**Product:** a tethered magnetic crawler that strips paint from ships' hulls and steel tanks with a spinning set of water jets.

**Who needs it**
- Shipyards and tank contractors, who now put people with hand lances on scaffolds.

**What it must do**
- Strip a lane 250 mm wide with water at 300 MPa and 50 L/min, and suck up water and paint.
- Drive and steer on floors, walls and overhead plate, at 9 m/min or more.
- Climb a wall with 150 kg of hose, tether and water hanging from it, on plate of 14 mm or more under up to 3 mm of paint.
- Stay where it is when the supply fails.
- Work on convex shells down to 1.5 m radius and hollow ones down to 3.5 m, in any direction.
- Cross plate steps of 20 mm with the hoses' weight taken off.
- Come off a steel deck with a 500 kg hoist.

**Limits**
- Size: 1,050 x 750 x 420 mm.
- Mass: 83 kg.
- Supply: 48 V, 1,500 W.
- IP66; outdoors, in salt water and grit.
- Fall-arrest points: 6 kN in any direction.

**What it connects to**
- High-pressure hose with a 9/16 inch cone-and-thread end.
- Suction hose that pushes onto a 72 mm spigot.
- Tether with 48 V and an RS-485 pair.

**Making**
- 150 a year.
- Our trade is machining and sheet metal. The volume doesn't justify casting patterns or press tools.

**Design reasoning**

**What pulls it off the wall**

I start with the wall, since everything else follows from grip. I allow 94.5 kg for the machine; with 150 kg of hose that is 2.4 kN down the wall. The jets push it away: 50 L/min at about 775 m/s gives 0.83 kg/s x 775 = 650 N. The hoses hang from a bar 340 mm off the steel, so they also tip the machine: 1.47 kN x 0.34 m = 500 N m, and its own weight, at about 0.15 m, adds 139.

Suction cups or electromagnets would let go with the supply, so the magnets are permanent. Magnetic wheels touch along a line and lose pull on paint. I hang a magnet under each drive axle instead, 5 mm off the steel, and rubber tyres do the gripping. A seven-block Halbach pack of 128 x 132 mm should pull 5.3 kN on bare plate, 4.8 over 1 mm of paint and 4.0 over 3 mm. These pulls are estimates, to be proved on a test plate.

With 343 mm between drive and trailing axles, tipping shifts 639 / 0.343 = 1.86 kN, or 0.93 kN a side. Climbing, each drive axle keeps 5.3 - 0.93 - 0.21 (its share of the jets) = 4.16 kN and must pass 1.2 kN, a friction of 0.29. Over 3 mm of paint it is 0.42. Heading down, about 1.05 kN lifts each tail, so each tail gets its own magnet of 2.85 kN.

The magnets' faces are arcs about their axles, 5 and 4.5 mm inside the wheels' circles. A flat face would catch on a step's edge as the tyre rolled over it. Two M8 jack screws lift each magnet 25 mm for the hoist.

**Keeping every wheel on the plate**

A rigid four-wheeled frame rocks on a curved shell, and a few millimetres of lifted magnet cost much of its pull. I use two narrow modules, each with twin 304 mm drive wheels and two 180 mm omni wheels, on a 40 x 4 stainless cross tube. Each module rolls ±20° on a knuckle. On a 1.5 m shell it needs about 12°.

The modules must also pitch, yet the bar's load tips the frame about the tube. So a half shaft inside the tube takes each module's pitch to a lever, and a beam balances the two levers. The modules pitch up to 6° each, in opposite directions, and each carries half of the load's moment. At the tail a rocker shares the load between both omni wheels, about 1.85 kN each in a climb.

Steering is by speed difference. Fixed rear wheels would scrub in every turn; omni rollers let the tail slide. The price is that across a wall the tail wants to swing down, and the two drives hold it by pulling against each other.

**Torque through a narrow module**

Each side climbs with 1.2 kN x 0.152 m = 182 N m, about 210 with rolling drag. Motor, brake, encoder and gearhead are 204 mm long, and a module's two tyres stand only 140 mm apart, so they can't lie along the axle. They lie lengthwise and drive it through a worm. A 400 W servo gives 1.27 N m; through 20:1 and 14:1, with the worm passing 68% and the gearhead about 94%, that is 227 N m. I rate it at 220, a thin margin. Peak is 450 N m, inside the worm set's 500. The worm needs 450 / (14 x 0.68) = 47 N m from a gearhead good for 70. The 2 N m brake holds a load of 182 / 280 = 0.65 N m at the motor.

If one wheel jams, its hub takes the whole 450 N m. Axle and hub are hardened 420 stainless with a 32-tooth spline; with three quarters of the teeth bearing, the flanks see 34 kN / (24 x 1.5 x 15.5) = 61 MPa. Sealed ball bearings sit close to the hubs, behind lip seals.

**Three hundred megapascals in a spinning cross**

Self-turning jets would tie speed to pressure, so the twelve nozzles point straight down and a third servo turns the rotor through a 2:1 belt, at 1,500 rpm. At 9 m/min it advances 6 mm a turn. The outer nozzles run at 125 mm radius, which gives the 250 mm lane.

Hub and four arms are 420 stainless at 38 HRC. Crossing bores would crack first, so the hub's feeds end in a ball-ended chamber and the nozzles' feeds are ovals across the water way. I estimate 520 and 700 MPa at their edges; fatigue in wet service is to be tested. Metal double cones seal the arms, and weep holes vent the threads.

Round the rotor is a welded aluminium drum with a sprung brush skirt that floats 25 mm up and 5 down. On a 1.5 m convex shell driven along its axis, the steel rises 329² / 3,000 = 36 mm between the modules, more than the skirt's float. So the head also clamps in slots, 22 mm up and 15 down. Two 50 mm hoses join in a tee that ends in the 72 mm spigot.

**Making, wiring and building it**

At 150 a year I mill housings, uprights and control box from 6061, turn axles, caps and bushes, and laser-cut and fold covers and fenders. Covers and fenders get relief cuts where their bends end. Only the tyres need a mould; they are vulcanised onto grooved rims. The lamp's guard is printed nylon. Motors, gearheads, worm sets, swivel, nozzles, magnets and omni wheels are bought.

The control box holds three servo drives, contactor, brake chopper and controller board. The brake resistor sits outside on the shroud's deck, which takes its heat. Motor leads leave by plugs in the left wall, and a loose clip behind each upright keeps a drive motor's lead off the omni wheels as its module rolls. A loop on the bar takes the tether's pull.

Frame, head, box and hoses are built first. Each finished module slides onto the tube and is pinned. The main magnets go on last, because nothing steel is safe near them. For service, a plugged window in the drum lets a spanner hold the rotor's shaft, and the nozzles come out from below.

**Against the brief**

- Lane: met, 250 mm. Twelve 0.41 mm nozzles are sized for 50 L/min; stripping is to be tested.
- Suction: not shown. The air flow that carries 50 L/min of water and the paint through two 50 mm hoses has to be worked out, then tried on a wall and overhead.
- Speed: met. 3,000 / 280 = 10.7 rpm, or 10.2 m/min.
- Steering: open. Across a wall, the drives pull against each other with up to 2.4 x 0.188 / 0.658 = 0.69 kN a side, and the twin tyres scrub in a turn; I must still work out the torque and grip for both, with the stronger magnets.
- 150 kg on a wall: missed over 3 mm of paint where wet rubber gives only 0.4; otherwise to be tested. The drive's rated 220 N m against 210 is too thin a margin to call met before a loaded climb. So is the grip: 3 mm of paint needs 0.42, and wet rubber gives 0.4 to 0.5. On thin, curved or slimy plate the load must be cut. Each main magnet must pull 1.2 / 0.4 + 1.14 = 4.14 kN over that paint just to hold, and a tenth more, 4.55, for the tail's drag and my guesses. A stronger pack has to be worked out; it adds mass and drag, so the loaded climb is done with it. With each crawler I supply a load arrester for 250 kg, braking at under 6 kN; on walls and overhead it must be hooked to the ears.
- Overhead: 16.3 kN of magnets against 3.05 kN, on bare flat plate, if the pulls are proved.
- Supply failure: magnets and brakes hold, with the same limit on grip.
- Shells: met along and around a shell, once the head has been set by hand; a hollow 3.5 m shell needs about 18 mm of the 20 available. At 45° on a 1.5 m convex shell each module has to pitch 5.7°. With stops at 5° the pitch alone would limit the radius there to about 1.75 m, so the pitch pins' slots in the cross tube allow 6°; the tyres still clear the skirt by about 3 mm. That course is still missed: from drive axle to tail the steel twists by 0.33 / (2 x 1.5) = 0.11 rad, or 6.3°, and the tail's rocker stops at 4°, so an omni wheel lifts about 7 mm. The least convex radius at 45° is about 2.4 m. On a hollow 3.5 m shell the twist is 0.35 / (2 x 3.5) = 0.05 rad, or 2.9°, inside the stops. The rocker's stops must allow 7°, if the omni wheels still clear covers and fenders.
- 20 mm steps: the wheels meet them first. Turning over the edge takes 5.3 kN x 75 mm = 400 N m, and on a wall the machine's weight adds 61. That is over the 450 peak, and even on a floor the edge asks for a friction of 75 / 132 = 0.57, more than wet rubber gives. So a wet step taken square on is missed; one module at a time, with the other pushing, is to be tested with the stronger magnets. To climb on 0.4, a wheel needs a radius of 20 / (1 - cos 21.8°) = 280 mm, too tall for the brief; can the buyer fix steel ramps to the plate? A lug over 4 mm must not pass between twin tyres.
- Hoist: met by estimate. Jacked up, 2 x (0.7 + 0.25) + 0.93 = 2.8 kN, against the hoist's 4.9.
- Size: met, 940 x 652 x 367 mm.
- Mass: missed. I estimate 94.5 kg against 83; the magnets, omni wheels and second gear stage are what I won't give up. Will the buyer accept this, plus the stronger magnets?
- Supply: three motors at full rating give 1,200 W, so 1,500 W needs 80% efficiency; to be measured.
- IP66: control box, gearboxes and motors are sealed; to be tested.
- Salt water and grit: not met as drawn. Bare 6061 touches stainless steel; before release it needs anodising and insulated joints, then a salt-spray test. The omni wheels' needle bearings need a life test in grit.
- Fall arrest: an ear on each upright takes the line. I estimate 175 MPa in the cross tube at 6 kN, where 304 yields at about 205; to be proved by a pull test.
- Connections: met by the swivel's inlet, the 72 mm spigot and the tether socket.

To be done next; none of it is in the model that follows:

1. Secure the wall climb's grip with the stronger magnet pack. This holds up release.
2. Free the tail's rocker. This too holds up release.
3. Specify the anodising and insulated joints, and run the salt-spray test. This too holds up release.
4. Ask the buyer about steps and mass, while 1 to 3 go on.

design.py (build123d, millimetres) builds the pieces and their assembly, and ends with product, the parts list, where each made piece names the folder of its shop programs. Its other words: bodies: what moves as one, the first standing still; joins: how the copies of a body hold; joints: a tree, each at 0 in the pose drawn; stops: copies that meet at the end of a range; loops: pins that close a linkage; couples: gears, screws, belts and cables; followers: pushed along until they touch; rolls: how it runs on the floor; springs: their two ends; cables: drawn only; order: each copy with the way it comes from, and how far; show: about six seconds of the product at work; along: threaded on before the wire is fixed; bends: pressed aside as the other moves; carries: the load of its use; yearly: how many are made in a year; spec: the ratings, loads, sizes and flows of such a product; drives: what moves each axis; tools: tool points with their payload. Part 1 of 4:

FILE: design.py
"""Magnetic hydroblasting crawler: two twin-wheel drive modules carry a shrouded rotor of water jets over a steel hull."""
from math import acos, asin, cos, degrees, hypot, pi, radians, sin, tan

from build123d import *


YEARLY = 150
SIDES = (-1, 1)
LEAD_IN, EDGE_BREAK = 0.5, 0.4
POCKET_R = 6.5  # corners of the pockets that save weight
PITCH = {3: 0.5, 4: 0.7, 5: 0.8, 6: 1, 8: 1.25, 10: 1.5, 12: 1.75}  # ISO metric coarse
FINE = 1.5  # pitch of glands, sockets and water fittings
CLEAR = {3: 3.4, 4: 4.5, 5: 5.5, 6: 6.6, 8: 9}
TEMPER, ROTOR_TEMPER = 32, 38  # HRC of the pieces in stainless steel 420, and of jet hub and arms

# Drive wheels. Across a module, sizes count from its middle plane.
MODULE_X, AXLE_Z, WHEEL_X = 329, 152, 93
RIM_D, LIP_D, WELL_D, WHEEL_W, DISC_T = 278, 258, 246, 46, 10
RIM_KEY_D, RIM_KEY = 265, (2, 19)  # two grooves lighten the rim and key the tyre, 80 Shore A, which is vulcanised onto the rim
SPOKES, WINDOW_R, SPOKE_HALF = 6, (44, 119), (9.5, 19)
WHEEL_PCD, WHEEL_BORE, PILOT_D, WHEEL_SINK = 58, 31, 42, 4.5
GROOVES, GROOVE_W, GROOVE_DEPTH, GROOVE_SWEEP, GROOVE_DRAFT, TREAD_PHASE = 32, 9, 4.5, 14, 29, 2.6
HUB_X, HUB_D, HUB_L, HUB_BORE = 57, 76, 30, 25
AXLE_END, WHEEL_KEY = 86.5, (10, 8, 36)  # the worm wheel's DIN 6885 key

# Each hub sits on an involute spline, which takes the drive's whole peak when one wheel jams, and goes on with anti-seize paste
SPLINE_MODULE, SPLINE_TEETH, SPLINE_SHIFT, SPLINE_ANGLE, SPLINE_PLAY = 0.8, 32, 0.5, 20, 0.06
NECK_X, NECK_RAMP, SPLINE_LEAD_IN = 66.5, 2.5, 2  # between shoulder and teeth a ground neck centres the hub by its bore, and lets the hob run out
SPLINE_PITCH_D = SPLINE_MODULE * SPLINE_TEETH
SPLINE_ROOT, SPLINE_TIP = [SPLINE_PITCH_D + 2 * SPLINE_MODULE * (SPLINE_SHIFT + height) for height in (-1.25, 1)]
SPLINE_GAP = SPLINE_MODULE * (pi / 2 + 2 * SPLINE_SHIFT * tan(radians(SPLINE_ANGLE)))  # between the hub's teeth, on the pitch circle

# A matched worm set with a throated wheel, behind a planetary gearhead
CENTRES, WORM_RATIO, GEARHEAD_RATIO = 65, 14, 20
WORM_D, WORM_HALF, GEAR_D = 32, 27, 106
WORM_Z, WORM_BEARING_Y, WORM_END = AXLE_Z + CENTRES, (41, 56), 88
GEAR_W, GEAR_HUB_W, GEAR_BORE = 26, 40, 36
HALF_W, HOUSING_Y, HOUSING_BACK, GEAR_ROOM_D, WORM_BORE = 40, 68, 92, 116, 47
CAP_X, CAP_D, CAP_PCD, CAP_RING, AXLE_BEARING_X, SEAL_X = 32, 139, 128, 112, 34, 48.5
WORM_CAP_SCREW, WORM_SHIM, GEARHEAD_SCREW, GEARHEAD_L, GEARHEAD_PILOT, GEARHEAD_RING = 21, 0.5, 30.5, 74, 40, 46
GEARHEAD_HOLE = GEARHEAD_PILOT + 0.5  # the size 60 gearhead centres itself in the worm
GROOVE, SMALL_SEAT = (2.6, 1.55), (9.3, 1.2)  # width and depth for a cord of 2; diameter and depth for an O-ring 6 x 1.5
MOTOR_SQUARE, MOTOR_SCREW, MOTOR_L, BRAKE_L, ENCODER_L = 60, 24.75, 76, 40, 14  # 60 servo flange, PCD 70
MOTOR_Y = HOUSING_BACK + GEARHEAD_L
ELBOW_Y, ELBOW_DROP, ELBOW_L, JET_OUTLET = 266, 30, 27, (-14, 38, 25)  # where the motors' leads come out

# Module frame and covers
PLATE_T, SHEET_T, BRACKET_T = 6, 2, 3
PLATE_OUT = HALF_W + PLATE_T
COVER_OUT = PLATE_OUT + SHEET_T
HOUSING_SCREWS, HOUSING_PINS, PLATE_PIN_D, SPRING_PIN_L = [(81, 130), (81, 174), (81, 236)], [(81, 152), (81, 205)], 6, 16
TUBE_Y, TUBE_Z, TUBE_D, TUBE_WALL, TUBE_END = 188, 148, 40, 4, 29
PIVOT_SPAN, PIVOT_T, PIVOT_H, PIVOT_SCREW = 54, 22, 72, 26
ROLL, PITCH_RANGE, BUFFER_D, PIN_D, PIN_FLAT, KEEPER_SPAN = 20, 6, 46, 12, 33, 16  # a convex shell of 1.5 m radius, taken at 45 degrees, needs a pitch of 5.7
KNUCKLE_D, KNUCKLE_END, KNUCKLE_FLAT, PITCH_BUSH_D, ROLL_BUSH_D = 70, 28, 20, 44, 30
KNUCKLE_CONE, TRUNNION_BORE, TRUNNION_FLOOR = 11, 18, 30  # the end that carries no keeper is coned, and both trunnions are hollow
TRAIL_Y, TRAIL_R, TRAIL_X, TRAIL_W, ROLLERS, ROLLER_R, HUB_CAP_D = 343, 90, 57, 60, 10, 15, 46
HANDLE_Y, HANDLE_Z, HANDLE_T, HANDLE_RAIL, HANDLE_EDGE = (370, 500), 172, 16, 12, 1.5
HANDLE_SCREW_Y = (379, 400)
COVER_TOP, NOSE_Y, NOSE_R, NOSE_ANGLE, NOSE_END, TOP_HOLE = 272, -47, 92, 140, 79, (-4, 38)
WALL_Y, WALL_BEND, FLAP_Y, FLAP_ANGLE, FLAP_L, RELIEF = 70, 4, 350, 56, 80, 3
COVER_WALL = [(WALL_Y, 262), (102, 228), (102, 196), (230, 196), (244, 182), (400, 182), (400, 196), (FLAP_Y + 6, 262)]
COVER_SCREW, NOSE_SCREW = (260, 192), (23, 87)
FENDER_Y, FENDER_Z, FENDER_FLAT, FENDER_SLOPE, FENDER_W, FENDER_TAB, FENDER_SCREW = 333, 214, 39, 56, 81, (30, 32), (20, 192)

# Magnet carrier. On flat plate of 14 each pulls 5.3 kN, 4.8 over 1 mm of paint, 4.0 over 3 mm, and 0.7 when jacked up.
# Its face is an arc about the axle, 5 inside the wheels, so that steps and curved plate meet only the wheels.
BLOCK_Z, BLOCK_H, BLOCK_L, BLOCK_SCREW, TONGUE_Z, TONGUE = 79, 34, 27, (10, 96), 103, (8, 3)
STUD_X, STUD_Y, STUD_L, SPRING_SEAT_Z = 35, 82, 50, 91
JACK_X, JACK_Z, JACK_HOLE = 57, 94, 8.2  # two jack screws set the air gap, and back the magnets off the steel
CAN_Y, CAN_LIP_Z, CAN_ARC, YOKE_Z, YOKE_T, YOKE_SEAT, YOKE_Y, YOKE_SCREW = 98, 40, 36, 46, 8, 6, 93.5, (50, 73)
SHOE_R, SHOE_T, SHOE_ARC, SHOE_TAB, SHOE_SCREW, SHOE_THREAD = AXLE_Z - 5, 1.2, 30, 22, (12, 32.5), 8.5  # arcs in degrees from the lowest line
MAGNET, MAGNET_CORNER, MAGNET_PLAY = (128, 132), 7, 0.3
CAN_SIDE_T, CAN_SCREW = 2.5, (73, 36)  # the can is two milled ends between two sides of sheet, one countersunk screw at each corner
LEDGE_W, LEDGE_Z, LEDGE_BED = 3, 27, 0.1  # the pack's stepped ends lie on a ledge of each can end, in a bed of epoxy, so that the yoke screws carry its pull
CAN_INSIDE = [size / 2 + MAGNET_PLAY for size in MAGNET]
CAN_X, CAN_R, MAGNET_LIFT = CAN_INSIDE[0] + CAN_SIDE_T, SHOE_R - SHOE_T, BLOCK_Z - YOKE_Z - YOKE_T
MAGNET_SPRING = dict(wire=1.2, outer=16, active_coils=6, free_length=44, fitted_length=SPRING_SEAT_Z - YOKE_Z - YOKE_T)

# Tail. Axle and magnet hang in a rocker, so that both omni wheels share the load: 1.85 kN each when climbing with the whole load.
# The magnet pulls 2.85 kN, 2.5 over 1 mm of paint, 2.0 over 3 mm, and 0.25 when its two jack screws have lifted it
ROCK, ROCKER_Z, ROCKER_HALF, ROCKER_LOW, ROCKER_TOWER = 4, 113, (33, 27), 70, 12
ROCKER_PIN_D, ROCKER_BUSH, CHEEK_T, CHEEK_H, CHEEK_SCREW = 12, (14, 11, 20), 16, 34, 9  # the bush's outside, length and flange
TAIL_MAGNET, TAIL_TOP, TAIL_MAGNET_R, TAIL_SCREW, TAIL_STUD_L, TAIL_STUD_HOLE, TAIL_THREAD = (106, 88), 45, TRAIL_R - 4.5, (22, 19), 60, 10.2, 15
CHEEK_Y, ROCKER_SEAT, TAIL_LIFT = ROCKER_HALF[1] + 1.25 + CHEEK_T / 2, TAIL_TOP + TAIL_STUD_L, ROCKER_LOW - TAIL_TOP
TAIL_JACKS, TAIL_STUDS = [[(s * TAIL_SCREW[0], k * s * TAIL_SCREW[1], 0) for s in SIDES] for k in (1, -1)]
SPACER_D, KEY_WAY = (21, 26), (10, 19)  # a long key reaches the jack screws through a hole and a slot in the cover

# Frame
BAR_L, BAR_D, BAR_WALL, BAR_Z, BAR_BOLT = 940, 34, 2, 340, 8.5
BAR_SLEEVE, UPRIGHT_PIN_D = (6.4, 8, 34.2), 10
UPRIGHT_X, UPRIGHT_W, UPRIGHT_HALF, UPRIGHT_Z, UPRIGHT_PINCH_Z = 178.5, 36, 32, (104, 367), 116
TIE_HALF, TIE_D, TIE_R, TIE_Y = 27, 5, 8, (156, 228)
# An ear on each upright takes a fall-arrest line or a hoist's sling, 6 kN in any direction; that strains the cross tube to 175 MPa at most
EYE_Y, EYE_Z, EYE_D, EYE_R, EYE_T, EYE_FLANK, EYE_ROOT = 234, 250, 20, 20, 14, 20, 34
CABLE_D, CLIP_TAB, UPRIGHT_CLIP, TEE_CLIP_Y = 12, 14, (184, 242), 262
LEAD_GUIDE_D, LEAD_GUIDE_X, LEAD_GUIDE_Z = 14, 12, 146  # a loose clip behind each upright keeps the motor's lead ahead of the omni wheel, and lets it slide as the module rolls

# Differential. A half shaft in the cross tube brings each module's pitch to a lever, and a beam balances the two levers:
# the modules pitch against each other, and each takes half of the load's moment
SHAFT_D, SHAFT_WALL, SHAFT_X, SHAFT_GUIDE = 30, 4, (50, 345), (23, 10)
WAIST_D, WAIST_X, WAIST_RAMP = 27, (90, 310), 5  # between its cross holes the shaft is turned down, and bears 154 N m with 71 MPa of shear
LEVER_X, LEVER_D, LEVER_WINDOW, BALL = 70, 16, 21, (12, 22, 10, 7)  # spherical bearing GE 12: bore, outside, inner and outer ring's width
BEAM_Y, BEAM_T, BEAM_PIN_D, BEAM_BUSH_D, BALL_SEAT = 236, 16, 16, 18, BALL[1] - 0.04
CENTRE_HALF, CENTRE_FRONT, BRACKET_SCREWS = 39, 26, [(178, 177), (208, 177)]

# Head setting. The head is clamped in slots of the uprights: up for a convex shell of 1.2 m radius along its axis, down for a hollow one of 3 m
HEAD_DROP, HEAD_LIFT, HANGER_T, HANGER_SCREW, SETTING_SCREW = 15, 22, 12, 26, (11, 192)
HANGER_X = UPRIGHT_X - (UPRIGHT_W + HANGER_T) / 2

# Blasting head
HEAD_Y, DRUM_R, DRUM_T, DRUM_Z, DECK_Z, DECK_T = 120, 150, 3, 27, 103, 8
SPANNER_WAY = (7.5, 14, 3)  # half angle of a window, and its edges under the deck. Through it the swivel's shaft is held
GUIDES, GUIDE_R, EAR_R, GUIDE_SCREW, ROD_D, ROD_L = 6, 167, 16, 11, 8, 40
RING_R, RING_STEP_R, RING_Z, RING_T, BRUSH_SINK = 189, 174, 30, 10, 6
# The ring rides on short, wide bushes, so that it tilts over a step, and a wiper closes its gap to the drum
SKIRT_DROP, SKIRT_LIFT, RING_BORE, RING_WEB, SKIRT_BUSH, BUSH_FLANGE, WIPER = 5, 25, 307, 3, (10, 12, 15), 0.6, (299.4, 318, 1.5)
SKIRT_FLAT = (176.5, 12)  # distance and forward angle of two flats, which clear the inner tyres by 3 at full roll, pitch and lift
SKIRT_SPRING = dict(wire=1.5, outer=18.5, active_coils=7, free_length=72, fitted_length=DECK_Z - DECK_T - RING_Z - RING_T)
PORT_X, PORT_Y, PORT_D, PORT_TOP, HOSE_D, HOSE_TAIL, BEAD_D = 119, 93, 50, 141, 56, 20, 51.6
MOUNT_H, MOUNT_HALF, MOUNT_X, MOUNT_EAR, BELT_ROOM = 32, 34.5, (-88, 72), (-44, 48, 8), 22
MOUNT_SCREW, MOUNT_EAR_SCREW, MOUNT_DOWELS, DOWEL = (63, 24), (-78, 41), [(63, 0, 0), (-82, 0, 0)], (5, 14)
MOUNT_TOP = DECK_Z + MOUNT_H
BELT_CENTRES, PULLEY_TEETH, BELT_PITCH, PULLEY_Z, SWIVEL_SCREW = 55.7, (18, 36), 5, 106, 14.5
SWIVEL_PILOT, MOTOR_PILOT, BELT_TAKE_UP, NUT_SEATS, ROTOR_SEAL = 32, 50, (-0.5, 1.5), (8, 27), (24, 30, 7)  # the motor slides in slots to tension the belt
JET_Z, JET_HUB, JET_BOSS_D, JET_HUB_TOP, NOZZLE_R = 48, 54, 32, 80, (55, 95, 125)  # twelve jets pass 50 L/min at 300 MPa and strip a lane of 250
ARM_W, ARM_H, ARM_END, ARM_FLANGE, ARM_FILLET, ARM_SCREW = 16, 26, 141, (52, 14), 4.5, (19, 5.5)
TEE_Y, TEE_Z, TEE_HALF, TEE_DEPTH, TEE_LOW, TEE_BORE, TEE_TILT, TEE_SCREW = 250, 218, 32, 28, 30, 46, 18, (24.5, 23)
BEND_D, BEND_WALL, BEND_R, BEND_ANGLE, COLLAR, HOSE_FALL, HOSE_R = 54, 3, 72, 30, 3, 5, 66
BRACKET_TOP, BRACKET_LOW, BRACKET_FRONT, WEB_LOW = 248, 170, 166, 186

# Control box
BOX_Y, BOX_Z, BOX_HALF, BOX_H, BOX_FLOOR = -8, 123, (72, 80), 129, 12
FLANGE_HALF, FLANGE_T, LID_T, LID_SCREW, GASKET_HALF, PAD_T = (86, 95.5), 6, 4, (81, 90.5), (74, 82), 3
BOX_TOP, FLOOR_Z, WALL_X = BOX_Z + BOX_H, BOX_Z + BOX_FLOOR, BOX_HALF[0] + PAD_T
PORTS, PORT_THREADS = [(-68, 223), (-19, 223), (-43.5, 187), (-43.5, 157)], (16, 16, 12, 12)
SOCKETS, SOCKET_D, PLUG_OUT, PLUG_L = [PORTS[0], *PORTS[2:]], 20, 40, 45  # for the motors' leads, in the left wall
TETHER_AT, TETHER_D = (50, 174), 25  # in the rear wall: an angled plug leads the tether up to the tie loop, which takes its pull
TETHER_THREAD, TERMINAL_X, TERMINAL_SPAN, TERMINAL_L = 9, 5.5, 9, (18, 12)  # sleeved terminals for the two power cores and for the signals
FOOT_SCREW_Y, FOOT_SCREW_X, FOOT_SCREW_Z = (18, 44), 87, 129
VENT_X, VENT_Z, VENT_SCREW, VENT_WAY = 58, 214, (43, 12), -4
GUARD_AT, GUARD_D, GUARD_H, GUARD_SCREW, GUARD_SLOTS = (-39, -19), 66, 43, 27, 6
UNIT_FOOT, FLOOR_THREAD = (10, 3), {3: 7.5, 4: 8}  # the units are screwed down from inside, into blind threads
SERVO_X, SERVO_Y, SERVO = 22, (-63, -38, -13), (66, 22, 68)
CONTACTOR_AT, CONTACTOR, CHOPPER_AT, CHOPPER = (-12, 38), (56, 36, 40), (-42, -38), (64, 30, 16)
RESISTOR_Y, RESISTOR, GLAND_AT, GLAND_D = 24, (100, 56, 14), (0, 149), 12  # the brake resistor lies outside, on the deck, and its lead enters the left wall
BOARD_Y, BOARD, BOARD_R, BOARD_SCREW, STANDOFF_L = 33, (116, 54, 1.6), 6, (52, 22), 60
BOARD_Z = FLOOR_Z + STANDOFF_L
BOARD_HOLES = [(-BOARD_SCREW[0], s * BOARD_SCREW[1], 0) for s in SIDES] + [(BOARD_SCREW[0], -BOARD_SCREW[1], 0), (24, BOARD_SCREW[1], 0)]  # the last stands aside of the tether socket
BOARD_PLUGS = {"tether": (-40, 0), "coil": (-18, -20), "lamp": (2, -20), "drives": (32, -20)}

ON_Z = (Align.CENTER, Align.CENTER, Align.MIN)
UNDER_Z = (Align.CENTER, Align.CENTER, Align.MAX)
UP, DOWN, RIGHT, LEFT, BACK, FRONT = (0, 0, 1), (0, 0, -1), (1, 0, 0), (-1, 0, 0), (0, 1, 0), (0, -1, 0)


def at(point, way=UP, x=None):
    """A place whose z axis points along way."""
    return Plane(point, x_dir=x or (BACK if way[0] else RIGHT), z_dir=way).location


def corners(x, y, z=0):
    return [(i * x, j * y, z) for i in SIDES for j in SIDES]


def ring_of(radius, count, z=0, start=0):
    return [(radius * cos(radians(start + 360 * k / count)), radius * sin(radians(start + 360 * k / count)), z) for k in range(count)]


def drill(points, way, d, depth):
    with Locations(*[at(p, way) for p in points]):
        Cylinder(d / 2, depth, align=ON_Z, mode=Mode.SUBTRACT)


def tap(points, way, d, depth, pitch=None):
    """A blind thread over its tap drill."""
    pitch = pitch or PITCH[d]
    drill(points, way, d, depth)
    drill(points, way, round(d - pitch + 0.01, 1), depth + 2 * pitch)


def lead_in(points, way, d, size=LEAD_IN):
    with Locations(*[at(p, way) for p in points]):
        Cone(d / 2 + size, d / 2, size, align=ON_Z, mode=Mode.SUBTRACT)


def outline(points, plane=Plane.XY, radius=0):
    with BuildSketch(plane) as sketch:
        with BuildLine():
            Polyline(*points, close=True)
        make_face()
        if radius:
            fillet(sketch.vertices(), radius)
    return sketch.sketch


def turn(section, mode=Mode.ADD):
    """Revolves a half section of (diameter, z) about z."""
    revolve(outline([(d / 2, z) for d, z in section], Plane.XZ), Axis.Z, mode=mode)


def sector(section, half_angle, mode=Mode.ADD):
    """Revolves a half section of (diameter, z) about z, to both sides of +y."""
    revolve(outline([(d / 2, z) for d, z in section], Plane.XZ).rotate(Axis.Z, 90 - half_angle), Axis.Z, 2 * half_angle, mode=mode)


def turned(section):
    with BuildPart() as part:
        turn(section)
    return part.part


def sleeve(bore, outside, length):
    return turned([(bore, 0), (outside, 0), (outside, length), (bore, length)])


def hexagon(flats, z, height, mode=Mode.ADD):
    with BuildSketch(Plane.XY.offset(z)) as sketch:
        RegularPolygon(flats / 2, 6, major_radius=False)
    extrude(sketch.sketch, height, mode=mode)


def slab(width, length, radius, z, height, centre=(0, 0), mode=Mode.ADD):
    with BuildSketch(Plane.XY.offset(z)) as sketch:
        with Locations(centre):
            RectangleRounded(width, length, radius)
    extrude(sketch.sketch, height, mode=mode)


def slots(centres, span, width, z, height):
    """Slots along x, with span between the centres of their ends."""
    with BuildSketch(Plane.XY.offset(z)) as sketch:
        with Locations(*centres):
            SlotCenterToCenter(span, width)
    extrude(sketch.sketch, height, mode=Mode.SUBTRACT)


def keyway(key, z, floor, mode=Mode.SUBTRACT):
    """The room of a round-ended key on the +y side of a shaft along z, or the key itself."""
    with BuildSketch(Plane((0, floor, z), x_dir=UP, z_dir=BACK)) as sketch:
        SlotOverall(key[2], key[0])
    extrude(sketch.sketch, key[1], mode=mode)


def hub_keyway(width, top, z, length):
    with Locations((0, top / 2, z)):
        Box(width, top, length, align=ON_Z, mode=Mode.SUBTRACT)


def spline_flanks(tip, width, steps=2):
    """The involute flanks of all teeth in turn, each as points from foot to top or back. width: a tooth's, on the pitch circle; a gap lies on +x."""
    def involute(d):
        angle = acos(SPLINE_PITCH_D * cos(radians(SPLINE_ANGLE)) / d)
        return tan(angle) - angle

    sizes = [SPLINE_ROOT + (tip - SPLINE_ROOT) * k / steps for k in range(steps + 1)]
    flank = [(d / 2, degrees(width / SPLINE_PITCH_D + involute(SPLINE_PITCH_D) - involute(d))) for d in sizes]
    return [[Vector(r, 0).rotate(Axis.Z, (k + 0.5) * 360 / SPLINE_TEETH + s * half) for r, half in flank[::-s]] for k in range(SPLINE_TEETH) for s in SIDES]


def spline_section(tip, width):
    flanks = spline_flanks(tip, width)
    with BuildSketch() as section:
        with BuildLine():
            for flank, following in zip(flanks, flanks[1:] + flanks[:1]):
                ThreePointArc(*flank)
                RadiusArc(flank[-1], following[0], -flank[-1].length)
        make_face()
    return section.sketch


# Drive wheel

RIM_HALF = [(RIM_D, RIM_KEY[0]), (RIM_KEY_D, RIM_KEY[0]), (RIM_KEY_D, RIM_KEY[1]), (RIM_D, RIM_KEY[1]), (RIM_D, WHEEL_W / 2 - 1), (RIM_D - 2, WHEEL_W / 2)]
RIM_FACE = [*[(d, -z) for d, z in RIM_HALF[::-1]], *RIM_HALF]
LIP = [(LIP_D + 2 * EDGE_BREAK, WHEEL_W / 2), (LIP_D, WHEEL_W / 2 - EDGE_BREAK)]
WHEEL_SECTION = [(WHEEL_BORE, 0), (WHEEL_BORE, -5.8), (PILOT_D, -5.8), (PILOT_D, -9.5), (PILOT_D + 1, -DISC_T), (WELL_D, -DISC_T), (LIP_D - 4, -14), *[(d, -z) for d, z in LIP[::-1]], *RIM_FACE,
                 *LIP, (LIP_D - 4, 4), (WELL_D, 0)]


def make_wheel():
    with BuildPart() as wheel:
        turn(WHEEL_SECTION)
        with BuildSketch() as window:
            with BuildLine():
                inner, outer = [Vector(r, half).rotate(Axis.Z, -180 / SPOKES) for r, half in zip(WINDOW_R, SPOKE_HALF)]
                outer = outer.normalized() * WINDOW_R[1]
                Polyline(outer, inner, (inner.X, -inner.Y), (outer.X, -outer.Y))
                ThreePointArc((outer.X, -outer.Y), (WINDOW_R[1], 0), outer)
            make_face()
            fillet(window.vertices().group_by(Axis.X)[-1], 12)
            fillet(window.vertices().group_by(Axis.X)[0], 7)
        for k in range(SPOKES):
            extrude(window.sketch.rotate(Axis.Z, (k + 0.5) * 360 / SPOKES), -DISC_T, mode=Mode.SUBTRACT)
        drill(ring_of(WHEEL_PCD / 2, 4), DOWN, CLEAR[8], DISC_T)
        lead_in(ring_of(WHEEL_PCD / 2, 4), DOWN, CLEAR[8], WHEEL_SINK)
    return wheel.part


def make_tyre():
    with BuildPart() as tyre:
        turn([*RIM_FACE, (2 * AXLE_Z, WHEEL_W / 2), (2 * AXLE_Z, -WHEEL_W / 2)])
        floor, flare, reach = AXLE_Z - GROOVE_DEPTH, (GROOVE_DEPTH + 1) * tan(radians(GROOVE_DRAFT)), WHEEL_W / 2 + 1
        low = GROOVE_W / 2 - GROOVE_DEPTH * tan(radians(GROOVE_DRAFT))
        groove = outline([(x, y + GROOVE_SWEEP / 2) for x, y in [(floor, -low), (AXLE_Z + 1, -low - flare), (AXLE_Z + 1, low + flare), (floor, low)]])
        with BuildPart(mode=Mode.PRIVATE) as chevron:
            for s in SIDES:
                extrude(groove, hypot(reach, GROOVE_SWEEP), dir=(0, -GROOVE_SWEEP, s * reach))
        with PolarLocations(0, GROOVES, 180 / GROOVES):
            add(chevron.part, mode=Mode.SUBTRACT)
    return tyre.part


HUB_PILOT = PILOT_D - 0.06
HUB_SECTION = [(HUB_BORE + 1, 0), (PILOT_D - 1, 0), (PILOT_D, 0.5), (PILOT_D, 16), (HUB_D - 1, 16), (HUB_D, 16.5), (HUB_D, 25.5), (HUB_D - 1, 26), (HUB_PILOT, 26),
               (HUB_PILOT, HUB_L - 0.5), (HUB_PILOT - 1, HUB_L), (HUB_BORE, HUB_L), (HUB_BORE, 0.5)]
SCALLOPS, SCALLOP_D = ring_of(40, 4, start=45), 34  # the flange is cut away between its screws
HUB_SPLINE = (SPLINE_TIP + 0.3, SPLINE_GAP)  # the broach clears the axle's tips


def make_hub():
    with BuildPart() as hub:
        turn(HUB_SECTION)
        drill(SCALLOPS, UP, SCALLOP_D, HUB_L)
        drill(ring_of(WHEEL_PCD / 2, 4, 26), DOWN, 8, 10)
        extrude(spline_section(*HUB_SPLINE), HUB_L, mode=Mode.SUBTRACT)
    return hub.part


END_CAP_SECTION = [(CLEAR[8], 0), (30, 0), (30, 6.5), (29, 7), (16, 7), (16, 3), (CLEAR[8], 3)]


def make_end_cap():
    return turned(END_CAP_SECTION)


# Worm gearbox

AXLE_SEAT, SEAL_LAND, GEAR_SEAT, HUB_SEAT = 30.01, 29.96, GEAR_BORE + 0.06, HUB_BORE - 0.03


def axle_end(s):
    return [(d, s * z) for d, z in [(AXLE_SEAT, AXLE_BEARING_X), (AXLE_SEAT, SEAL_X - 1), (SEAL_LAND, SEAL_X - 0.5), (SEAL_LAND, HUB_X - 1.5), (29, HUB_X), (HUB_SEAT, HUB_X), (HUB_SEAT, NECK_X),
                                    (SPLINE_TIP, NECK_X + NECK_RAMP), (SPLINE_TIP, AXLE_END - SPLINE_LEAD_IN), (SPLINE_TIP - 2 * SPLINE_LEAD_IN, AXLE_END), (0, AXLE_END)]]


AXLE_SECTION = [*axle_end(-1)[::-1], (38, -AXLE_BEARING_X), (42, 2 - AXLE_BEARING_X), (42, -GEAR_HUB_W / 2), (GEAR_SEAT, -GEAR_HUB_W / 2), (GEAR_SEAT, GEAR_HUB_W / 2),
                (GEAR_BORE - 0.5, GEAR_HUB_W / 2 + 1), (GEAR_BORE - 0.5, AXLE_BEARING_X), *axle_end(1)]
AXLE_THREAD = 20


def make_axle():
    with BuildPart() as axle:
        turn(AXLE_SECTION)
        keyway(WHEEL_KEY, 0, GEAR_BORE / 2 - 5)
        teeth = spline_section(SPLINE_TIP + 0.1, SPLINE_GAP - SPLINE_PLAY)
        for s in SIDES:
            with BuildSketch(Plane.XY.offset(s * NECK_X)) as gaps:
                Circle(SPLINE_TIP / 2 + 1)
                add(teeth, mode=Mode.SUBTRACT)
            extrude(gaps.sketch, s * (AXLE_END - NECK_X), mode=Mode.SUBTRACT)
            tap([(0, 0, s * AXLE_END)], (0, 0, -s), 8, AXLE_THREAD)
    return axle.part


GEAR_SPACER_L = AXLE_BEARING_X - GEAR_HUB_W / 2 - 0.1
GEAR_SPACER_SECTION = [(GEAR_BORE + 0.3, 0), (44, 0), (44, 10), (39, GEAR_SPACER_L), (GEAR_BORE + 0.3, GEAR_SPACER_L)]


def make_gear_spacer():
    """Takes the worm wheel's thrust to the bearing."""
    return turned(GEAR_SPACER_SECTION)


CAP_SCREWS, RECESSES, LUG_HOLES = ring_of(CAP_PCD / 2, 6, start=30), [(x, CENTRES + 19) for x in (-41, 0, 41)], (42, 33)
RECESS_DEEP, HOUSING_STEP, HOUSING_LOW, BACK_ROOM = 12, -33, -70, (26, 22)
SOLE_POCKETS = [(0, 76, 46, 7), *[(s * 38, 18, 66, 14) for s in SIDES]]  # place, length, width and depth in the underside, which keep 5 round the gear room


def make_gear_housing():
    """x runs back, y up from the axle, z across the module."""
    top, crown, step = CENTRES + 36, CENTRES + 48, HOUSING_STEP
    with BuildPart() as housing:
        extrude(outline([(-HOUSING_Y, HOUSING_LOW), (HOUSING_Y, HOUSING_LOW), (HOUSING_Y, step), (HOUSING_BACK, step), (HOUSING_BACK, top), (40, top), (20, crown), (-20, crown), (-40, top), (-HOUSING_Y, top)]), HALF_W, both=True)
        fillet(housing.edges().filter_by(Axis.Z).filter_by(lambda e: (round(abs(e.center().X)), round(e.center().Y)) in ((40, top), (20, crown))), 12)
        with BuildSketch(Plane((HOUSING_Y, step, 0), x_dir=BACK, z_dir=RIGHT)):
            RectangleRounded(2 * (BACK_ROOM[0] - step), 2 * BACK_ROOM[1], 9)
        extrude(amount=HOUSING_BACK - HOUSING_Y, mode=Mode.SUBTRACT)
        for x, length, width, depth in SOLE_POCKETS:
            with BuildSketch(Plane((x, HOUSING_LOW, 0), x_dir=RIGHT, z_dir=BACK)):
                RectangleRounded(length, width, POCKET_R)
            extrude(amount=depth, mode=Mode.SUBTRACT)
        drill([(0, 0, HALF_W)], DOWN, GEAR_ROOM_D, 2 * HALF_W)
        for s in SIDES:
            face, way = s * HALF_W, (0, 0, -s)
            lead_in([(0, 0, face)], way, GEAR_ROOM_D, 1)
            for place in RECESSES:
                slab(37, 21, 7, face, -s * RECESS_DEEP, place, Mode.SUBTRACT)
            tap([(x, y, face) for x, y, _ in CAP_SCREWS], way, 5, 12)
            tap([(y, z - AXLE_Z, face) for y, z in HOUSING_SCREWS], way, 8, 12)
            drill([(y, z - AXLE_Z, face) for y, z in HOUSING_PINS], way, PLATE_PIN_D, 12)
            with Locations((s * HOUSING_Y, TONGUE_Z + TONGUE[0] / 2 - AXLE_Z, 0)):
                Box(2 * TONGUE[1], TONGUE[0], 2 * HALF_W, mode=Mode.SUBTRACT)
            tap([(s * HOUSING_Y, BLOCK_SCREW[1] - AXLE_Z, k * BLOCK_SCREW[0]) for k in SIDES], (-s, 0, 0), 6, 14)
            drill([(-HOUSING_Y, LUG_HOLES[0], s * LUG_HOLES[1])], RIGHT, 8, 8)
        drill([(-HOUSING_Y, CENTRES, 0)], RIGHT, WORM_BORE, HOUSING_Y + WORM_BEARING_Y[1])
        lead_in([(-HOUSING_Y, CENTRES, 0)], RIGHT, WORM_BORE, 1)
        drill([(HOUSING_BACK, CENTRES, 0)], LEFT, GEARHEAD_HOLE, HOUSING_BACK - WORM_BEARING_Y[1])
        lead_in([(HOUSING_BACK, CENTRES, 0)], LEFT, GEARHEAD_HOLE)
        with BuildSketch(Plane((HOUSING_BACK, CENTRES, 0), z_dir=LEFT)):
            Circle((GEARHEAD_RING + 2 + GROOVE[0]) / 2)
            Circle((GEARHEAD_RING + 2 - GROOVE[0]) / 2, mode=Mode.SUBTRACT)
        extrude(amount=GROOVE[1], mode=Mode.SUBTRACT)
        tap([(-HOUSING_Y, CENTRES + a, b) for a, b, _ in corners(WORM_CAP_SCREW, WORM_CAP_SCREW)], RIGHT, 5, 12)
        tap([(HOUSING_BACK, CENTRES + a, b) for a, b, _ in corners(GEARHEAD_SCREW, GEARHEAD_SCREW)], LEFT, 5, 10)
        drill([(-HOUSING_Y, 0, 0)], RIGHT, 10, 16)  # filler for the fluid grease
        tap([(TOP_HOLE[0], crown, 0)], FRONT, 10, 15)  # for a lifting eye
    return housing.part


CAP_SECTION = [(56, 0), (GEAR_ROOM_D - 1.06, 0), (GEAR_ROOM_D - 0.06, 0.5), (GEAR_ROOM_D - 0.06, 2.4), (CAP_RING, 2.4), (CAP_RING, 5.7), (GEAR_ROOM_D - 0.06, 5.7), (GEAR_ROOM_D - 0.06, 8), (CAP_D, 8),
               (CAP_D, 13.5), (CAP_D - 1, 14), (72, 14), (68, 24), (48, 24), (47, 23.5), (47, 15.15), (55, 15.15), (55, 0.5)]
CAP_RELIEF = (68, 104, 8)


def make_bearing_cap():
    with BuildPart() as cap:
        turn(CAP_SECTION)
        add(sleeve(*CAP_RELIEF), mode=Mode.SUBTRACT)
        drill(CAP_SCREWS, UP, CLEAR[5], 14)
    return cap.part


WORM_CAP_SPIGOT = HOUSING_Y - WORM_BEARING_Y[1] - WORM_SHIM - 0.05  # the shim is chosen for this end play
WORM_CAP_SECTION = [(0, -8), (40, -8), (40, -WORM_CAP_SPIGOT), (WORM_BORE - 1.06, -WORM_CAP_SPIGOT), (WORM_BORE - 0.06, 0.5 - WORM_CAP_SPIGOT), (WORM_BORE - 0.06, -6), (43.8, -6), (43.8, -3.3), (WORM_BORE - 0.06, -3.3),
                    (WORM_BORE - 0.06, 0), (71, 0), (71, 5.5), (70, 6), (0, 6)]


def make_worm_cap():
    with BuildPart() as cap:
        turn(WORM_CAP_SECTION)
        drill(corners(WORM_CAP_SCREW, WORM_CAP_SCREW), UP, CLEAR[5], 6)
    return cap.part


# Module frame

STOP_HALF = PLATE_OUT * tan(radians(ROLL)) + BUFFER_D / 2 / cos(radians(ROLL))  # the ends of this window stop the roll
PIVOT_SCREWS = [(TUBE_Y + s * PIVOT_SPAN, TUBE_Z + k * PIVOT_SCREW) for s in SIDES for k in SIDES]
ROCK_STOP = ROCKER_Z + PLATE_OUT * tan(radians(ROCK)) - (ROCKER_Z - TRAIL_R - SPACER_D[1] / 2) / cos(radians(ROCK))  # the top of this notch stops the rocker
CHEEK_SCREWS = [(TRAIL_Y + y, ROCKER_Z + z) for y, z, _ in corners(CHEEK_Y, CHEEK_SCREW)]
PLATE_SCREWS = [*HOUSING_SCREWS, *PIVOT_SCREWS, *CHEEK_SCREWS, *[(y, HANDLE_Z) for y in HANDLE_SCREW_Y]]
PLATE_PINS = [*HOUSING_PINS, *[(TUBE_Y + s * PIVOT_SPAN, TUBE_Z) for s in SIDES]]  # they line up the two roll bushes, and take the drive's torque
PLATE_THREADS = [COVER_SCREW, *[(FENDER_Y + s * FENDER_SCREW[0], FENDER_SCREW[1]) for s in SIDES]]


def make_side_plate():
    """x runs back from the axle, y up from the floor."""
    with BuildPart() as plate:
        extrude(outline([(71, 119), (100, 119), (100, 88), (392, 88), (392, 140), (410, 158), (410, 184), (386, 203), (106, 203), (94, 215), (94, 248), (71, 248)], radius=5), PLATE_T)
        with BuildSketch():
            with Locations((TUBE_Y, TUBE_Z)):
                SlotOverall(2 * STOP_HALF, BUFFER_D + 3, rotation=90)
            with Locations((TRAIL_Y, ROCK_STOP - SPACER_D[1])):
                SlotOverall(2 * SPACER_D[1], SPACER_D[1] + 2, rotation=90)
        extrude(amount=PLATE_T, mode=Mode.SUBTRACT)
        slab(42, 68, 10, 0, PLATE_T, (274, 144), Mode.SUBTRACT)  # the motor's lead passes here
        slab(46, 56, 10, 0, PLATE_T, (TRAIL_Y, 150), Mode.SUBTRACT)
        drill(PLATE_SCREWS, UP, CLEAR[8], PLATE_T)
        drill(PLATE_PINS, UP, PLATE_PIN_D, PLATE_T)
        drill(PLATE_THREADS, UP, 5, PLATE_T)
    return plate.part


def make_pivot_block():
    with BuildPart() as block:
        slab(2 * HALF_W, PIVOT_H, 2, -PIVOT_T / 2, PIVOT_T)
        for s in SIDES:
            slab(HALF_W, 28, 8, -PIVOT_T / 2, PIVOT_T, (0, s * PIVOT_H / 2), Mode.SUBTRACT)
        drill([(0, 0, PIVOT_T / 2)], DOWN, ROLL_BUSH_D, PIVOT_T)
        lead_in([(0, 0, PIVOT_T / 2)], DOWN, ROLL_BUSH_D)
        for s in SIDES:
            tap([(s * HALF_W, k * PIVOT_SCREW, 0) for k in SIDES], (-s, 0, 0), 8, 13)
            drill([(s * HALF_W, 0, 0)], (-s, 0, 0), PLATE_PIN_D, 12)
    return block.part


def bush_section(bore, outside, length, flange_d, flange_t):
    """The bore has its size as pressed in."""
    return [(bore, -length), (outside - 1, -length), (outside + 0.07, 1 - length), (outside + 0.07, 0), (flange_d, 0), (flange_d, flange_t), (bore + 1, flange_t), (bore, flange_t - 0.5)]


ROLL_BUSH_SECTION = bush_section(25, ROLL_BUSH_D, PIVOT_T - 1, 38, 3)
PITCH_BUSH_SECTION = bush_section(TUBE_D + 0.16, PITCH_BUSH_D, 12, 48, 2)


def make_roll_bush():
    return turned(ROLL_BUSH_SECTION)


def make_pitch_bush():
    return turned(PITCH_BUSH_SECTION)


def knuckle_end(s):
    shoulder = PIVOT_SPAN - PIVOT_T / 2 - 3.25
    body = [(KNUCKLE_D, KNUCKLE_END - 2), (KNUCKLE_D - 4, KNUCKLE_END), (36, KNUCKLE_END)] if s > 0 else [(KNUCKLE_D, KNUCKLE_CONE), (36, KNUCKLE_END + 2)]
    return [(d, s * z) for d, z in [*body, (36, shoulder), (24.92, shoulder), (24.92, 63), (22.92, 64), (TRUNNION_BORE, 64), (TRUNNION_BORE, TRUNNION_FLOOR), (0, TRUNNION_FLOOR)]]


KNUCKLE_SECTION = [*knuckle_end(-1)[::-1], *knuckle_end(1)]


def make_knuckle():
    """The module rolls on its two trunnions; the cross tube passes through it."""
    with BuildPart() as knuckle:
        turn(KNUCKLE_SECTION)
        for s in SIDES:
            with Locations(at((s * KNUCKLE_FLAT, 0, 0), (s, 0, 0))):
                Box(KNUCKLE_D, 60, 20, align=ON_Z, mode=Mode.SUBTRACT)
            lead_in([(s * KNUCKLE_FLAT, 0, 0)], (-s, 0, 0), PITCH_BUSH_D)
        drill([(KNUCKLE_FLAT, 0, 0)], LEFT, PITCH_BUSH_D, 2 * KNUCKLE_FLAT)
        drill([(0, KNUCKLE_D / 2, 0)], FRONT, PIN_D, KNUCKLE_D)
        with Locations(at((0, -PIN_FLAT, 0), FRONT)):
            Box(KNUCKLE_D, KNUCKLE_D, 5, align=ON_Z, mode=Mode.SUBTRACT)
        tap([(0, -PIN_FLAT, KEEPER_SPAN)], BACK, 6, 10)
    return knuckle.part


def make_pin_keeper():
    """Is screwed to the end of the pitch pin and to the knuckle."""
    with BuildPart() as keeper:
        with BuildSketch():
            SlotCenterToCenter(KEEPER_SPAN, 14)
        extrude(amount=SHEET_T)
        drill([(s * KEEPER_SPAN / 2, 0, 0) for s in SIDES], UP, CLEAR[6], SHEET_T)
    return keeper.part


def make_rocker():
    """The origin lies on the trailing axle; the pin runs along y, through the tower."""
    (x, y), (low, seat, pin) = ROCKER_HALF, (z - TRAIL_R for z in (ROCKER_LOW, ROCKER_SEAT, ROCKER_Z))
    with BuildPart() as rocker:
        half = [(x, low), (x, seat), (ROCKER_TOWER, seat), (ROCKER_TOWER, pin + ROCKER_TOWER + 1)]
        extrude(outline([*half, *[(-a, b) for a, b in half[::-1]]], Plane.XZ), y, both=True)
        fillet(rocker.edges().filter_by(Axis.Y).group_by(Axis.Z)[-1], 8)
        drill([(x, 0, 0)], LEFT, 20, 2 * x)
        lead_in([(x, 0, 0)], LEFT, 20)
        drill([(0, y, pin)], FRONT, ROCKER_BUSH[0], 2 * y)
        for s in SIDES:
            lead_in([(0, s * y, pin)], (0, -s, 0), ROCKER_BUSH[0])
        for points, d in ((TAIL_STUDS, TAIL_STUD_HOLE), (TAIL_JACKS, JACK_HOLE)):
            drill([(a, b, low) for a, b, _ in points], UP, d, seat - low)
    return rocker.part


def make_rocker_cheek():
    """Ties the side plates together, and carries an end of the rocker's pin."""
    with BuildPart() as cheek:
        slab(2 * HALF_W, CHEEK_H, 2, -CHEEK_T / 2, CHEEK_T)
        drill([(0, 0, CHEEK_T / 2)], DOWN, ROCKER_PIN_D, CHEEK_T)
        for s in SIDES:
            lead_in([(0, 0, s * CHEEK_T / 2)], (0, 0, -s), ROCKER_PIN_D)
            tap([(s * HALF_W, k * CHEEK_SCREW, 0) for k in SIDES], (-s, 0, 0), 8, 13)
    return cheek.part


TRAIL_END, TRAIL_AXLE_THREAD = TRAIL_X + TRAIL_W, 17
TRAIL_AXLE_SECTION = [(0, 0.5 - TRAIL_END), (18, 0.5 - TRAIL_END), (19.96, 1.5 - TRAIL_END), (19.96, TRAIL_END - 1.5), (18, TRAIL_END - 0.5), (0, TRAIL_END - 0.5)]


def make_trailing_axle():
    with BuildPart() as axle:
        turn(TRAIL_AXLE_SECTION)
        for s in SIDES:
            tap([(0, 0, s * (TRAIL_END - 0.5))], (0, 0, -s), 8, TRAIL_AXLE_THREAD)
    return axle.part


SPACER_L = (TRAIL_X - ROCKER_HALF[0], TRAIL_W - 24)
SHIELD_GAP = 0.5  # spacer and hub cap shield the bearings' seals, and run this clear of the wheel
WHEEL_SPACER_SECTION = [(SPACER_D[0], 0), (SPACER_D[1], 0), (SPACER_D[1], SPACER_L[0] - 3), (HUB_CAP_D, SPACER_L[0] - 3), (HUB_CAP_D, SPACER_L[0] - SHIELD_GAP), (SPACER_D[1], SPACER_L[0] - SHIELD_GAP),
                        (SPACER_D[1], SPACER_L[0]), (SPACER_D[0], SPACER_L[0])]
HUB_CAP_SEAT = 2.5
HUB_CAP_SECTION = [(CLEAR[8], 0), (SPACER_D[1], 0), (SPACER_D[1], SHIELD_GAP), (HUB_CAP_D, SHIELD_GAP), (HUB_CAP_D, 3.5), (HUB_CAP_D - 2, 4.5), (30, 4.5), (30, HUB_CAP_SEAT), (CLEAR[8], HUB_CAP_SEAT)]


def make_wheel_spacer():
    return turned(WHEEL_SPACER_SECTION)


def make_bearing_spacer():
    return sleeve(*SPACER_D, SPACER_L[1])


def make_hub_cap():
    return turned(HUB_CAP_SECTION)


def make_tail_handle():
    """A hand grip, for steering the crawler on its hoist; its front lies at y = 0."""
    length, root = HANDLE_Y[1] - HANDLE_Y[0], HANDLE_SCREW_Y[1] + HANDLE_RAIL - HANDLE_Y[0]
    with BuildPart() as handle:
        with BuildSketch() as plan:
            Rectangle(2 * HALF_W, length, align=(Align.CENTER, Align.MIN))
            fillet(plan.vertices().group_by(Axis.Y)[-1], 20)
            fillet(plan.vertices().group_by(Axis.Y)[0], 3)
            with Locations((0, root)):
                RectangleRounded(2 * (HALF_W - HANDLE_RAIL), length - root - HANDLE_RAIL, 10, align=(Align.CENTER, Align.MIN), mode=Mode.SUBTRACT)
            with Locations((0, root / 2)):
                RectangleRounded(HALF_W, root - 16, 8, mode=Mode.SUBTRACT)
        extrude(amount=HANDLE_T / 2, both=True)
        chamfer(handle.faces().filter_by(Plane.XY).edges(), HANDLE_EDGE)
        for s in SIDES:
            tap([(s * HALF_W, y - HANDLE_Y[0], 0) for y in HANDLE_SCREW_Y], (-s, 0, 0), 8, 13)
    return handle.part


# Covers

NOSE_FACE = HOUSING_Y + BLOCK_L
NOSE_KINK = NOSE_ANGLE - 90
NOSE_RUN = (NOSE_R * sin(radians(NOSE_ANGLE)) - NOSE_Y - NOSE_FACE - SHEET_T - SHEET_T * (1 - cos(radians(NOSE_KINK)))) / sin(radians(NOSE_KINK))
NOSE_DROP = COVER_TOP - NOSE_R * (1 - cos(radians(NOSE_ANGLE))) - NOSE_RUN * cos(radians(NOSE_KINK)) - SHEET_T * sin(radians(NOSE_KINK)) - NOSE_END
COVER_FLAT = PLATE_OUT - WALL_BEND
KEY_HOLE = (TAIL_JACKS[0][0], TRAIL_Y + TAIL_JACKS[0][1])
KEY_SLOT = (TAIL_JACKS[1][0], (TRAIL_Y + TAIL_JACKS[1][1] - FLAP_Y - (WALL_BEND + SHEET_T / 2) * sin(radians(FLAP_ANGLE))) / cos(radians(FLAP_ANGLE)))  # across, and down the flap

def strip(plane, start, heading, runs, t=SHEET_T):
    """The section of a bent sheet. Its middle line takes runs: a length, or (inside radius, angle to the left)."""
    point, way = Vector(start), Vector(1, 0).rotate(Axis.Z, heading)
    with BuildSketch(plane) as sketch:
        with BuildLine():
            side = way.rotate(Axis.Z, 90) * t / 2
            Line(point - side, point + side)
            for run in runs:
                if isinstance(run, tuple):
                    pivot = Axis(point + side.normalized() * (run[0] + t / 2) * (1 if run[1] > 0 else -1), UP)
                    swing = lambda p, part: pivot.position + (p - pivot.position).rotate(Axis.Z, run[1] * part)
                    for s in SIDES:
                        ThreePointArc(*[swing(point + side * s, part) for part in (0, 0.5, 1)])
                    point, way, side = swing(point, 1), way.rotate(Axis.Z, run[1]), side.rotate(Axis.Z, run[1])
                else:
                    for s in SIDES:
                        Line(point + side * s, point + side * s + way * run)
                    point += way * run
            Line(point - side, point + side)
        make_face()
    return sketch.sketch


def make_module_cover():
    middle = COVER_TOP - SHEET_T / 2
    with BuildPart() as cover:
        nose = [WALL_Y - RELIEF - NOSE_Y, (NOSE_R - SHEET_T, NOSE_ANGLE), NOSE_RUN, (SHEET_T, -NOSE_KINK), NOSE_DROP]
        extrude(strip(Plane.YZ, (WALL_Y - RELIEF, middle), 180, nose), PLATE_OUT, both=True)
        extrude(strip(Plane.YZ, (WALL_Y - RELIEF, middle), 0, [FLAP_Y - WALL_Y + RELIEF, (WALL_BEND, -FLAP_ANGLE), FLAP_L]), COVER_FLAT - 1, both=True)
        shoulder = COVER_TOP - WALL_BEND - SHEET_T - COVER_WALL[0][1]
        top = strip(Plane.XZ.offset(-WALL_Y), (-PLATE_OUT - SHEET_T / 2, COVER_WALL[0][1]), 90, [shoulder, (WALL_BEND, -90), 2 * COVER_FLAT, (WALL_BEND, -90), shoulder])
        extrude(top, FLAP_Y - RELIEF - WALL_Y, dir=BACK)
        for s in SIDES:
            extrude(outline(COVER_WALL, Plane.YZ.offset(s * PLATE_OUT)), SHEET_T, dir=(s, 0, 0))
            drill([(s * PLATE_OUT, y, z) for y, z in PLATE_THREADS], (s, 0, 0), CLEAR[5], SHEET_T)
            drill([(s * NOSE_SCREW[0], -NOSE_FACE, NOSE_SCREW[1])], FRONT, CLEAR[4] + 0.5, SHEET_T)
        drill([(0, TOP_HOLE[0], COVER_TOP)], DOWN, TOP_HOLE[1], SHEET_T)
        drill([(*KEY_HOLE, COVER_TOP)], DOWN, KEY_WAY[0], SHEET_T)
        flap = Plane(Pos(0, FLAP_Y, COVER_TOP - SHEET_T - WALL_BEND) * Rot(-FLAP_ANGLE, 0, 0)).offset(WALL_BEND)
        with BuildSketch(flap), Locations(KEY_SLOT):
            SlotOverall(KEY_WAY[1], KEY_WAY[0], rotation=90)
        extrude(amount=SHEET_T, mode=Mode.SUBTRACT)
    return cover.part


FENDER_ANGLE, FENDER_TIP_R = 45, 8


def make_fender():
    """x runs out from the cover's wall; the top lies at z = 0."""
    t, (half, drop) = SHEET_T, FENDER_TAB
    with BuildPart() as fender:
        for s in SIDES:
            extrude(strip(Plane.YZ.offset(1), (0, -t / 2), 90 - 90 * s, [FENDER_FLAT, (t, -s * FENDER_ANGLE), FENDER_SLOPE], t), FENDER_W - 1, dir=RIGHT)
        fillet(fender.edges().filter_by(lambda e: abs(e.length - t) < 0.01).group_by(Axis.Z)[0].group_by(Axis.X)[-1], FENDER_TIP_R)
        Box(4 * t + RELIEF, 2 * (half + RELIEF), 4 * t, mode=Mode.SUBTRACT)
        extrude(strip(Plane.XZ, (t / 2, -drop), 90, [drop - 2 * t, (t, -90), RELIEF], t), half, both=True)
        drill([(0, s * FENDER_SCREW[0], FENDER_SCREW[1] - FENDER_Z) for s in SIDES], RIGHT, CLEAR[5], t)
    return fender.part


# Magnet carrier

STUD_SEAT_Z = YOKE_Z + STUD_L


def make_hanger_block():
    """Stands on z = 0; its back, y = 0, lies on the gear housing, and hangs there by a tongue."""
    tip, middle = -JACK_X - 9, HOUSING_Y - STUD_Y
    with BuildPart() as block:
        extrude(outline([(PLATE_OUT, 0), (PLATE_OUT, -BLOCK_L), (-PLATE_OUT, -BLOCK_L), (tip, middle - 7), (tip, middle + 7), (-PLATE_OUT, 0)], radius=2), BLOCK_H, dir=UP)
        with Locations((-PLATE_OUT, 0, JACK_Z - BLOCK_Z)):
            Box(JACK_X, 2 * BLOCK_L, BLOCK_H, align=(Align.MAX, Align.CENTER, Align.MIN), mode=Mode.SUBTRACT)
        with Locations((0, 0, TONGUE_Z - BLOCK_Z)):
            Box(2 * HALF_W, TONGUE[1] - 0.2, TONGUE[0] - 0.1, align=(Align.CENTER, Align.MIN, Align.MIN))
        studs = [(s * STUD_X, middle, 0) for s in SIDES]
        drill(studs, UP, 17.5, SPRING_SEAT_Z - BLOCK_Z)
        drill(studs, UP, 10, STUD_SEAT_Z - BLOCK_Z)  # grips the stud's shoulder, so that its thread takes no bending
        drill(studs, UP, 8, BLOCK_H)
        drill([(-JACK_X, middle, 0)], UP, JACK_HOLE, BLOCK_H)
        screws = [(s * BLOCK_SCREW[0], -BLOCK_L, BLOCK_SCREW[1] - BLOCK_Z) for s in SIDES]
        drill(screws, BACK, CLEAR[6], BLOCK_L)
        drill(screws, BACK, 11, 8)
        tap([(s * NOSE_SCREW[0], -BLOCK_L, NOSE_SCREW[1] - BLOCK_Z) for s in SIDES], BACK, 4, 9.5)
    return block.part


JACKS, CAN_NOTCH = [(s * JACK_X, s * STUD_Y, 0) for s in SIDES], (30, 40, 2)


def below_axle(radius, angle, x=0):
    return Vector(x, 0, -radius).rotate(Axis.X, angle)


def shoe_screws(radius):
    """Each screw's place at this radius, and its way toward the axle."""
    return [(below_axle(radius, s * SHOE_SCREW[1], k * SHOE_SCREW[0]), tuple(below_axle(-1, s * SHOE_SCREW[1]))) for s in SIDES for k in SIDES]


CAN_TOP, CAN_LIP, CAN_SINK = YOKE_Z + YOKE_SEAT - AXLE_Z, CAN_LIP_Z - AXLE_Z, 1.7
CAN_SCREWS = [(s * CAN_SCREW[0], CAN_SCREW[1] - AXLE_Z, CAN_SIDE_T) for s in SIDES]


def arch(*angles):
    """Points of the can's underside, as (along the way of travel, up from the axle)."""
    return [tuple(below_axle(CAN_R, angle))[1:] for angle in angles]


def make_magnet_can_end():
    """Hangs under an end of the yoke, and carries the magnet pack, the sides and the wear shoe; the origin lies on the axle."""
    (half, inside), seat, ledge = CAN_INSIDE, YOKE_Z - AXLE_Z, LEDGE_Z - AXLE_Z
    start = degrees(asin((inside - LEDGE_W) / CAN_R))
    with BuildPart() as end:
        with BuildSketch(Plane.YZ):
            with BuildLine():
                low = ThreePointArc(*arch(start, (start + CAN_ARC) / 2, CAN_ARC))
                Polyline(low @ 1, (CAN_Y, CAN_LIP), (CAN_Y, CAN_TOP), (YOKE_Y + 0.5, CAN_TOP), (YOKE_Y + 0.5, seat), (inside, seat), (inside, ledge), (inside - LEDGE_W, ledge), low @ 0)
            make_face()
        extrude(amount=half, both=True)
        for s in SIDES:
            slab(CAN_NOTCH[1], 20, 7, CAN_TOP, -CAN_R - CAN_TOP, (s * CAN_NOTCH[0], CAN_Y + 10 - CAN_NOTCH[2]), Mode.SUBTRACT)
            drill([(s * STUD_X, STUD_Y, 0)], DOWN, 18, CAN_R)
            tap([(s * YOKE_SCREW[0], YOKE_SCREW[1], seat)], DOWN, 5, 13.5)
            tap([(s * half, *CAN_SCREWS[1][:2])], (-s, 0, 0), 3, 6.5)
        drill(JACKS[1:], DOWN, CLEAR[8], CAN_R)
        for point, way in shoe_screws(CAN_R)[2:]:
            tap([point], way, 4, SHOE_THREAD)
    return end.part


def make_magnet_can_side():
    """Closes the can beside the magnet pack; y runs up from the axle."""
    with BuildPart() as side:
        with BuildSketch():
            with BuildLine():
                low = ThreePointArc(*arch(-CAN_ARC, 0, CAN_ARC))
                Polyline(low @ 1, (CAN_Y, CAN_LIP), (CAN_Y, CAN_TOP), (-CAN_Y, CAN_TOP), (-CAN_Y, CAN_LIP), low @ 0)
            make_face()
        extrude(amount=CAN_SIDE_T)
        drill(CAN_SCREWS, DOWN, CLEAR[3], CAN_SIDE_T)
        lead_in(CAN_SCREWS, DOWN, CLEAR[3], CAN_SINK)
    return side.part


def make_wear_shoe():
    """Covers the magnets and takes the scraping; the origin lies on the axle."""
    with BuildPart() as shoe:
        for half, angle in ((CAN_X, SHOE_ARC), (SHOE_TAB, CAN_ARC)):
            revolve(outline([(-half, -SHOE_R), (half, -SHOE_R), (half, -CAN_R), (-half, -CAN_R)], Plane.XZ).rotate(Axis.X, -angle), Axis.X, 2 * angle)
        for point, way in shoe_screws(SHOE_R + 1):
            drill([point], way, CLEAR[4], SHOE_T + 2)
    return shoe.part


YOKE_SINK, YOKE_SLOT = 2.9, (76, 10, 9)  # place, span and width of two slots, which take a lever to part yoke and can


def make_magnet_yoke():
    with BuildPart() as yoke:
        slab(MAGNET[0] - 0.4, 2 * YOKE_Y, MAGNET_CORNER, 0, YOKE_T)
        drill(corners(STUD_X, STUD_Y), UP, 10.4, YOKE_T)
        drill(JACKS, UP, 8, YOKE_T)
        slots([(0, s * YOKE_SLOT[0]) for s in SIDES], *YOKE_SLOT[1:], 0, YOKE_T)
        drill(corners(*YOKE_SCREW), UP, CLEAR[5], YOKE_T)
        lead_in(corners(*YOKE_SCREW, YOKE_T), DOWN, CLEAR[5], YOKE_SINK)
    return yoke.part


def coil(spring):
    return sleeve(spring["outer"] - 2 * spring["wire"], spring["outer"], spring["fitted_length"])


def make_magnet_spring():
    return coil(MAGNET_SPRING)


# Frame

TUBE_HALF, TUBE_SEAT = MODULE_X + TUBE_END, TUBE_D + 0.1
PITCH_SLOT = TUBE_D * cos(acos(PIN_D / TUBE_D) - radians(PITCH_RANGE))  # its ends stop a module's pitch


def make_cross_tube():
    """Tube drawn bright to h9, for the clamps and the pitch bushes."""
    with BuildPart() as tube:
        with BuildSketch(Plane.YZ):
            Circle(TUBE_D / 2)
            Circle(TUBE_D / 2 - TUBE_WALL, mode=Mode.SUBTRACT)
        extrude(amount=TUBE_HALF, both=True)
        drill([(0, -TUBE_D / 2, 0)], BACK, BEAM_PIN_D, TUBE_D)
        for s in SIDES:
            drill([(s * UPRIGHT_X, -TUBE_D / 2, 0)], BACK, UPRIGHT_PIN_D, TUBE_D)
            drill([(s * LEVER_X, 0, 0)], BACK, LEVER_WINDOW, TUBE_D)
        with BuildSketch(), Locations(*[(s * MODULE_X, 0) for s in SIDES]):
            SlotOverall(PITCH_SLOT, PIN_D + 0.2, rotation=90)
        extrude(amount=TUBE_D, both=True, mode=Mode.SUBTRACT)
    return tube.part


SHAFT_BORE = SHAFT_D - 2 * SHAFT_WALL
WAIST = [(SHAFT_D, WAIST_X[0]), (WAIST_D, WAIST_X[0] + WAIST_RAMP), (WAIST_D, WAIST_X[1] - WAIST_RAMP), (SHAFT_D, WAIST_X[1])]
HALF_SHAFT_SECTION = [(SHAFT_GUIDE[0] + 1, SHAFT_X[0]), (SHAFT_D, SHAFT_X[0]), *WAIST, (SHAFT_D, SHAFT_X[1]), (SHAFT_BORE, SHAFT_X[1]), (SHAFT_BORE, SHAFT_X[0] + SHAFT_GUIDE[1] + 1),
                      (SHAFT_GUIDE[0], SHAFT_X[0] + SHAFT_GUIDE[1] + 0.5), (SHAFT_GUIDE[0], SHAFT_X[0] + 0.5)]
GUIDE_D = TUBE_D - 2 * TUBE_WALL - 0.4
SHAFT_GUIDE_SECTION = [(0, -12), (GUIDE_D - 2, -12), (GUIDE_D, -11), (GUIDE_D, 0), (SHAFT_GUIDE[0] + 0.1, 0), (SHAFT_GUIDE[0] + 0.1, SHAFT_GUIDE[1] - 1), (SHAFT_GUIDE[0] - 1, SHAFT_GUIDE[1]), (0, SHAFT_GUIDE[1])]
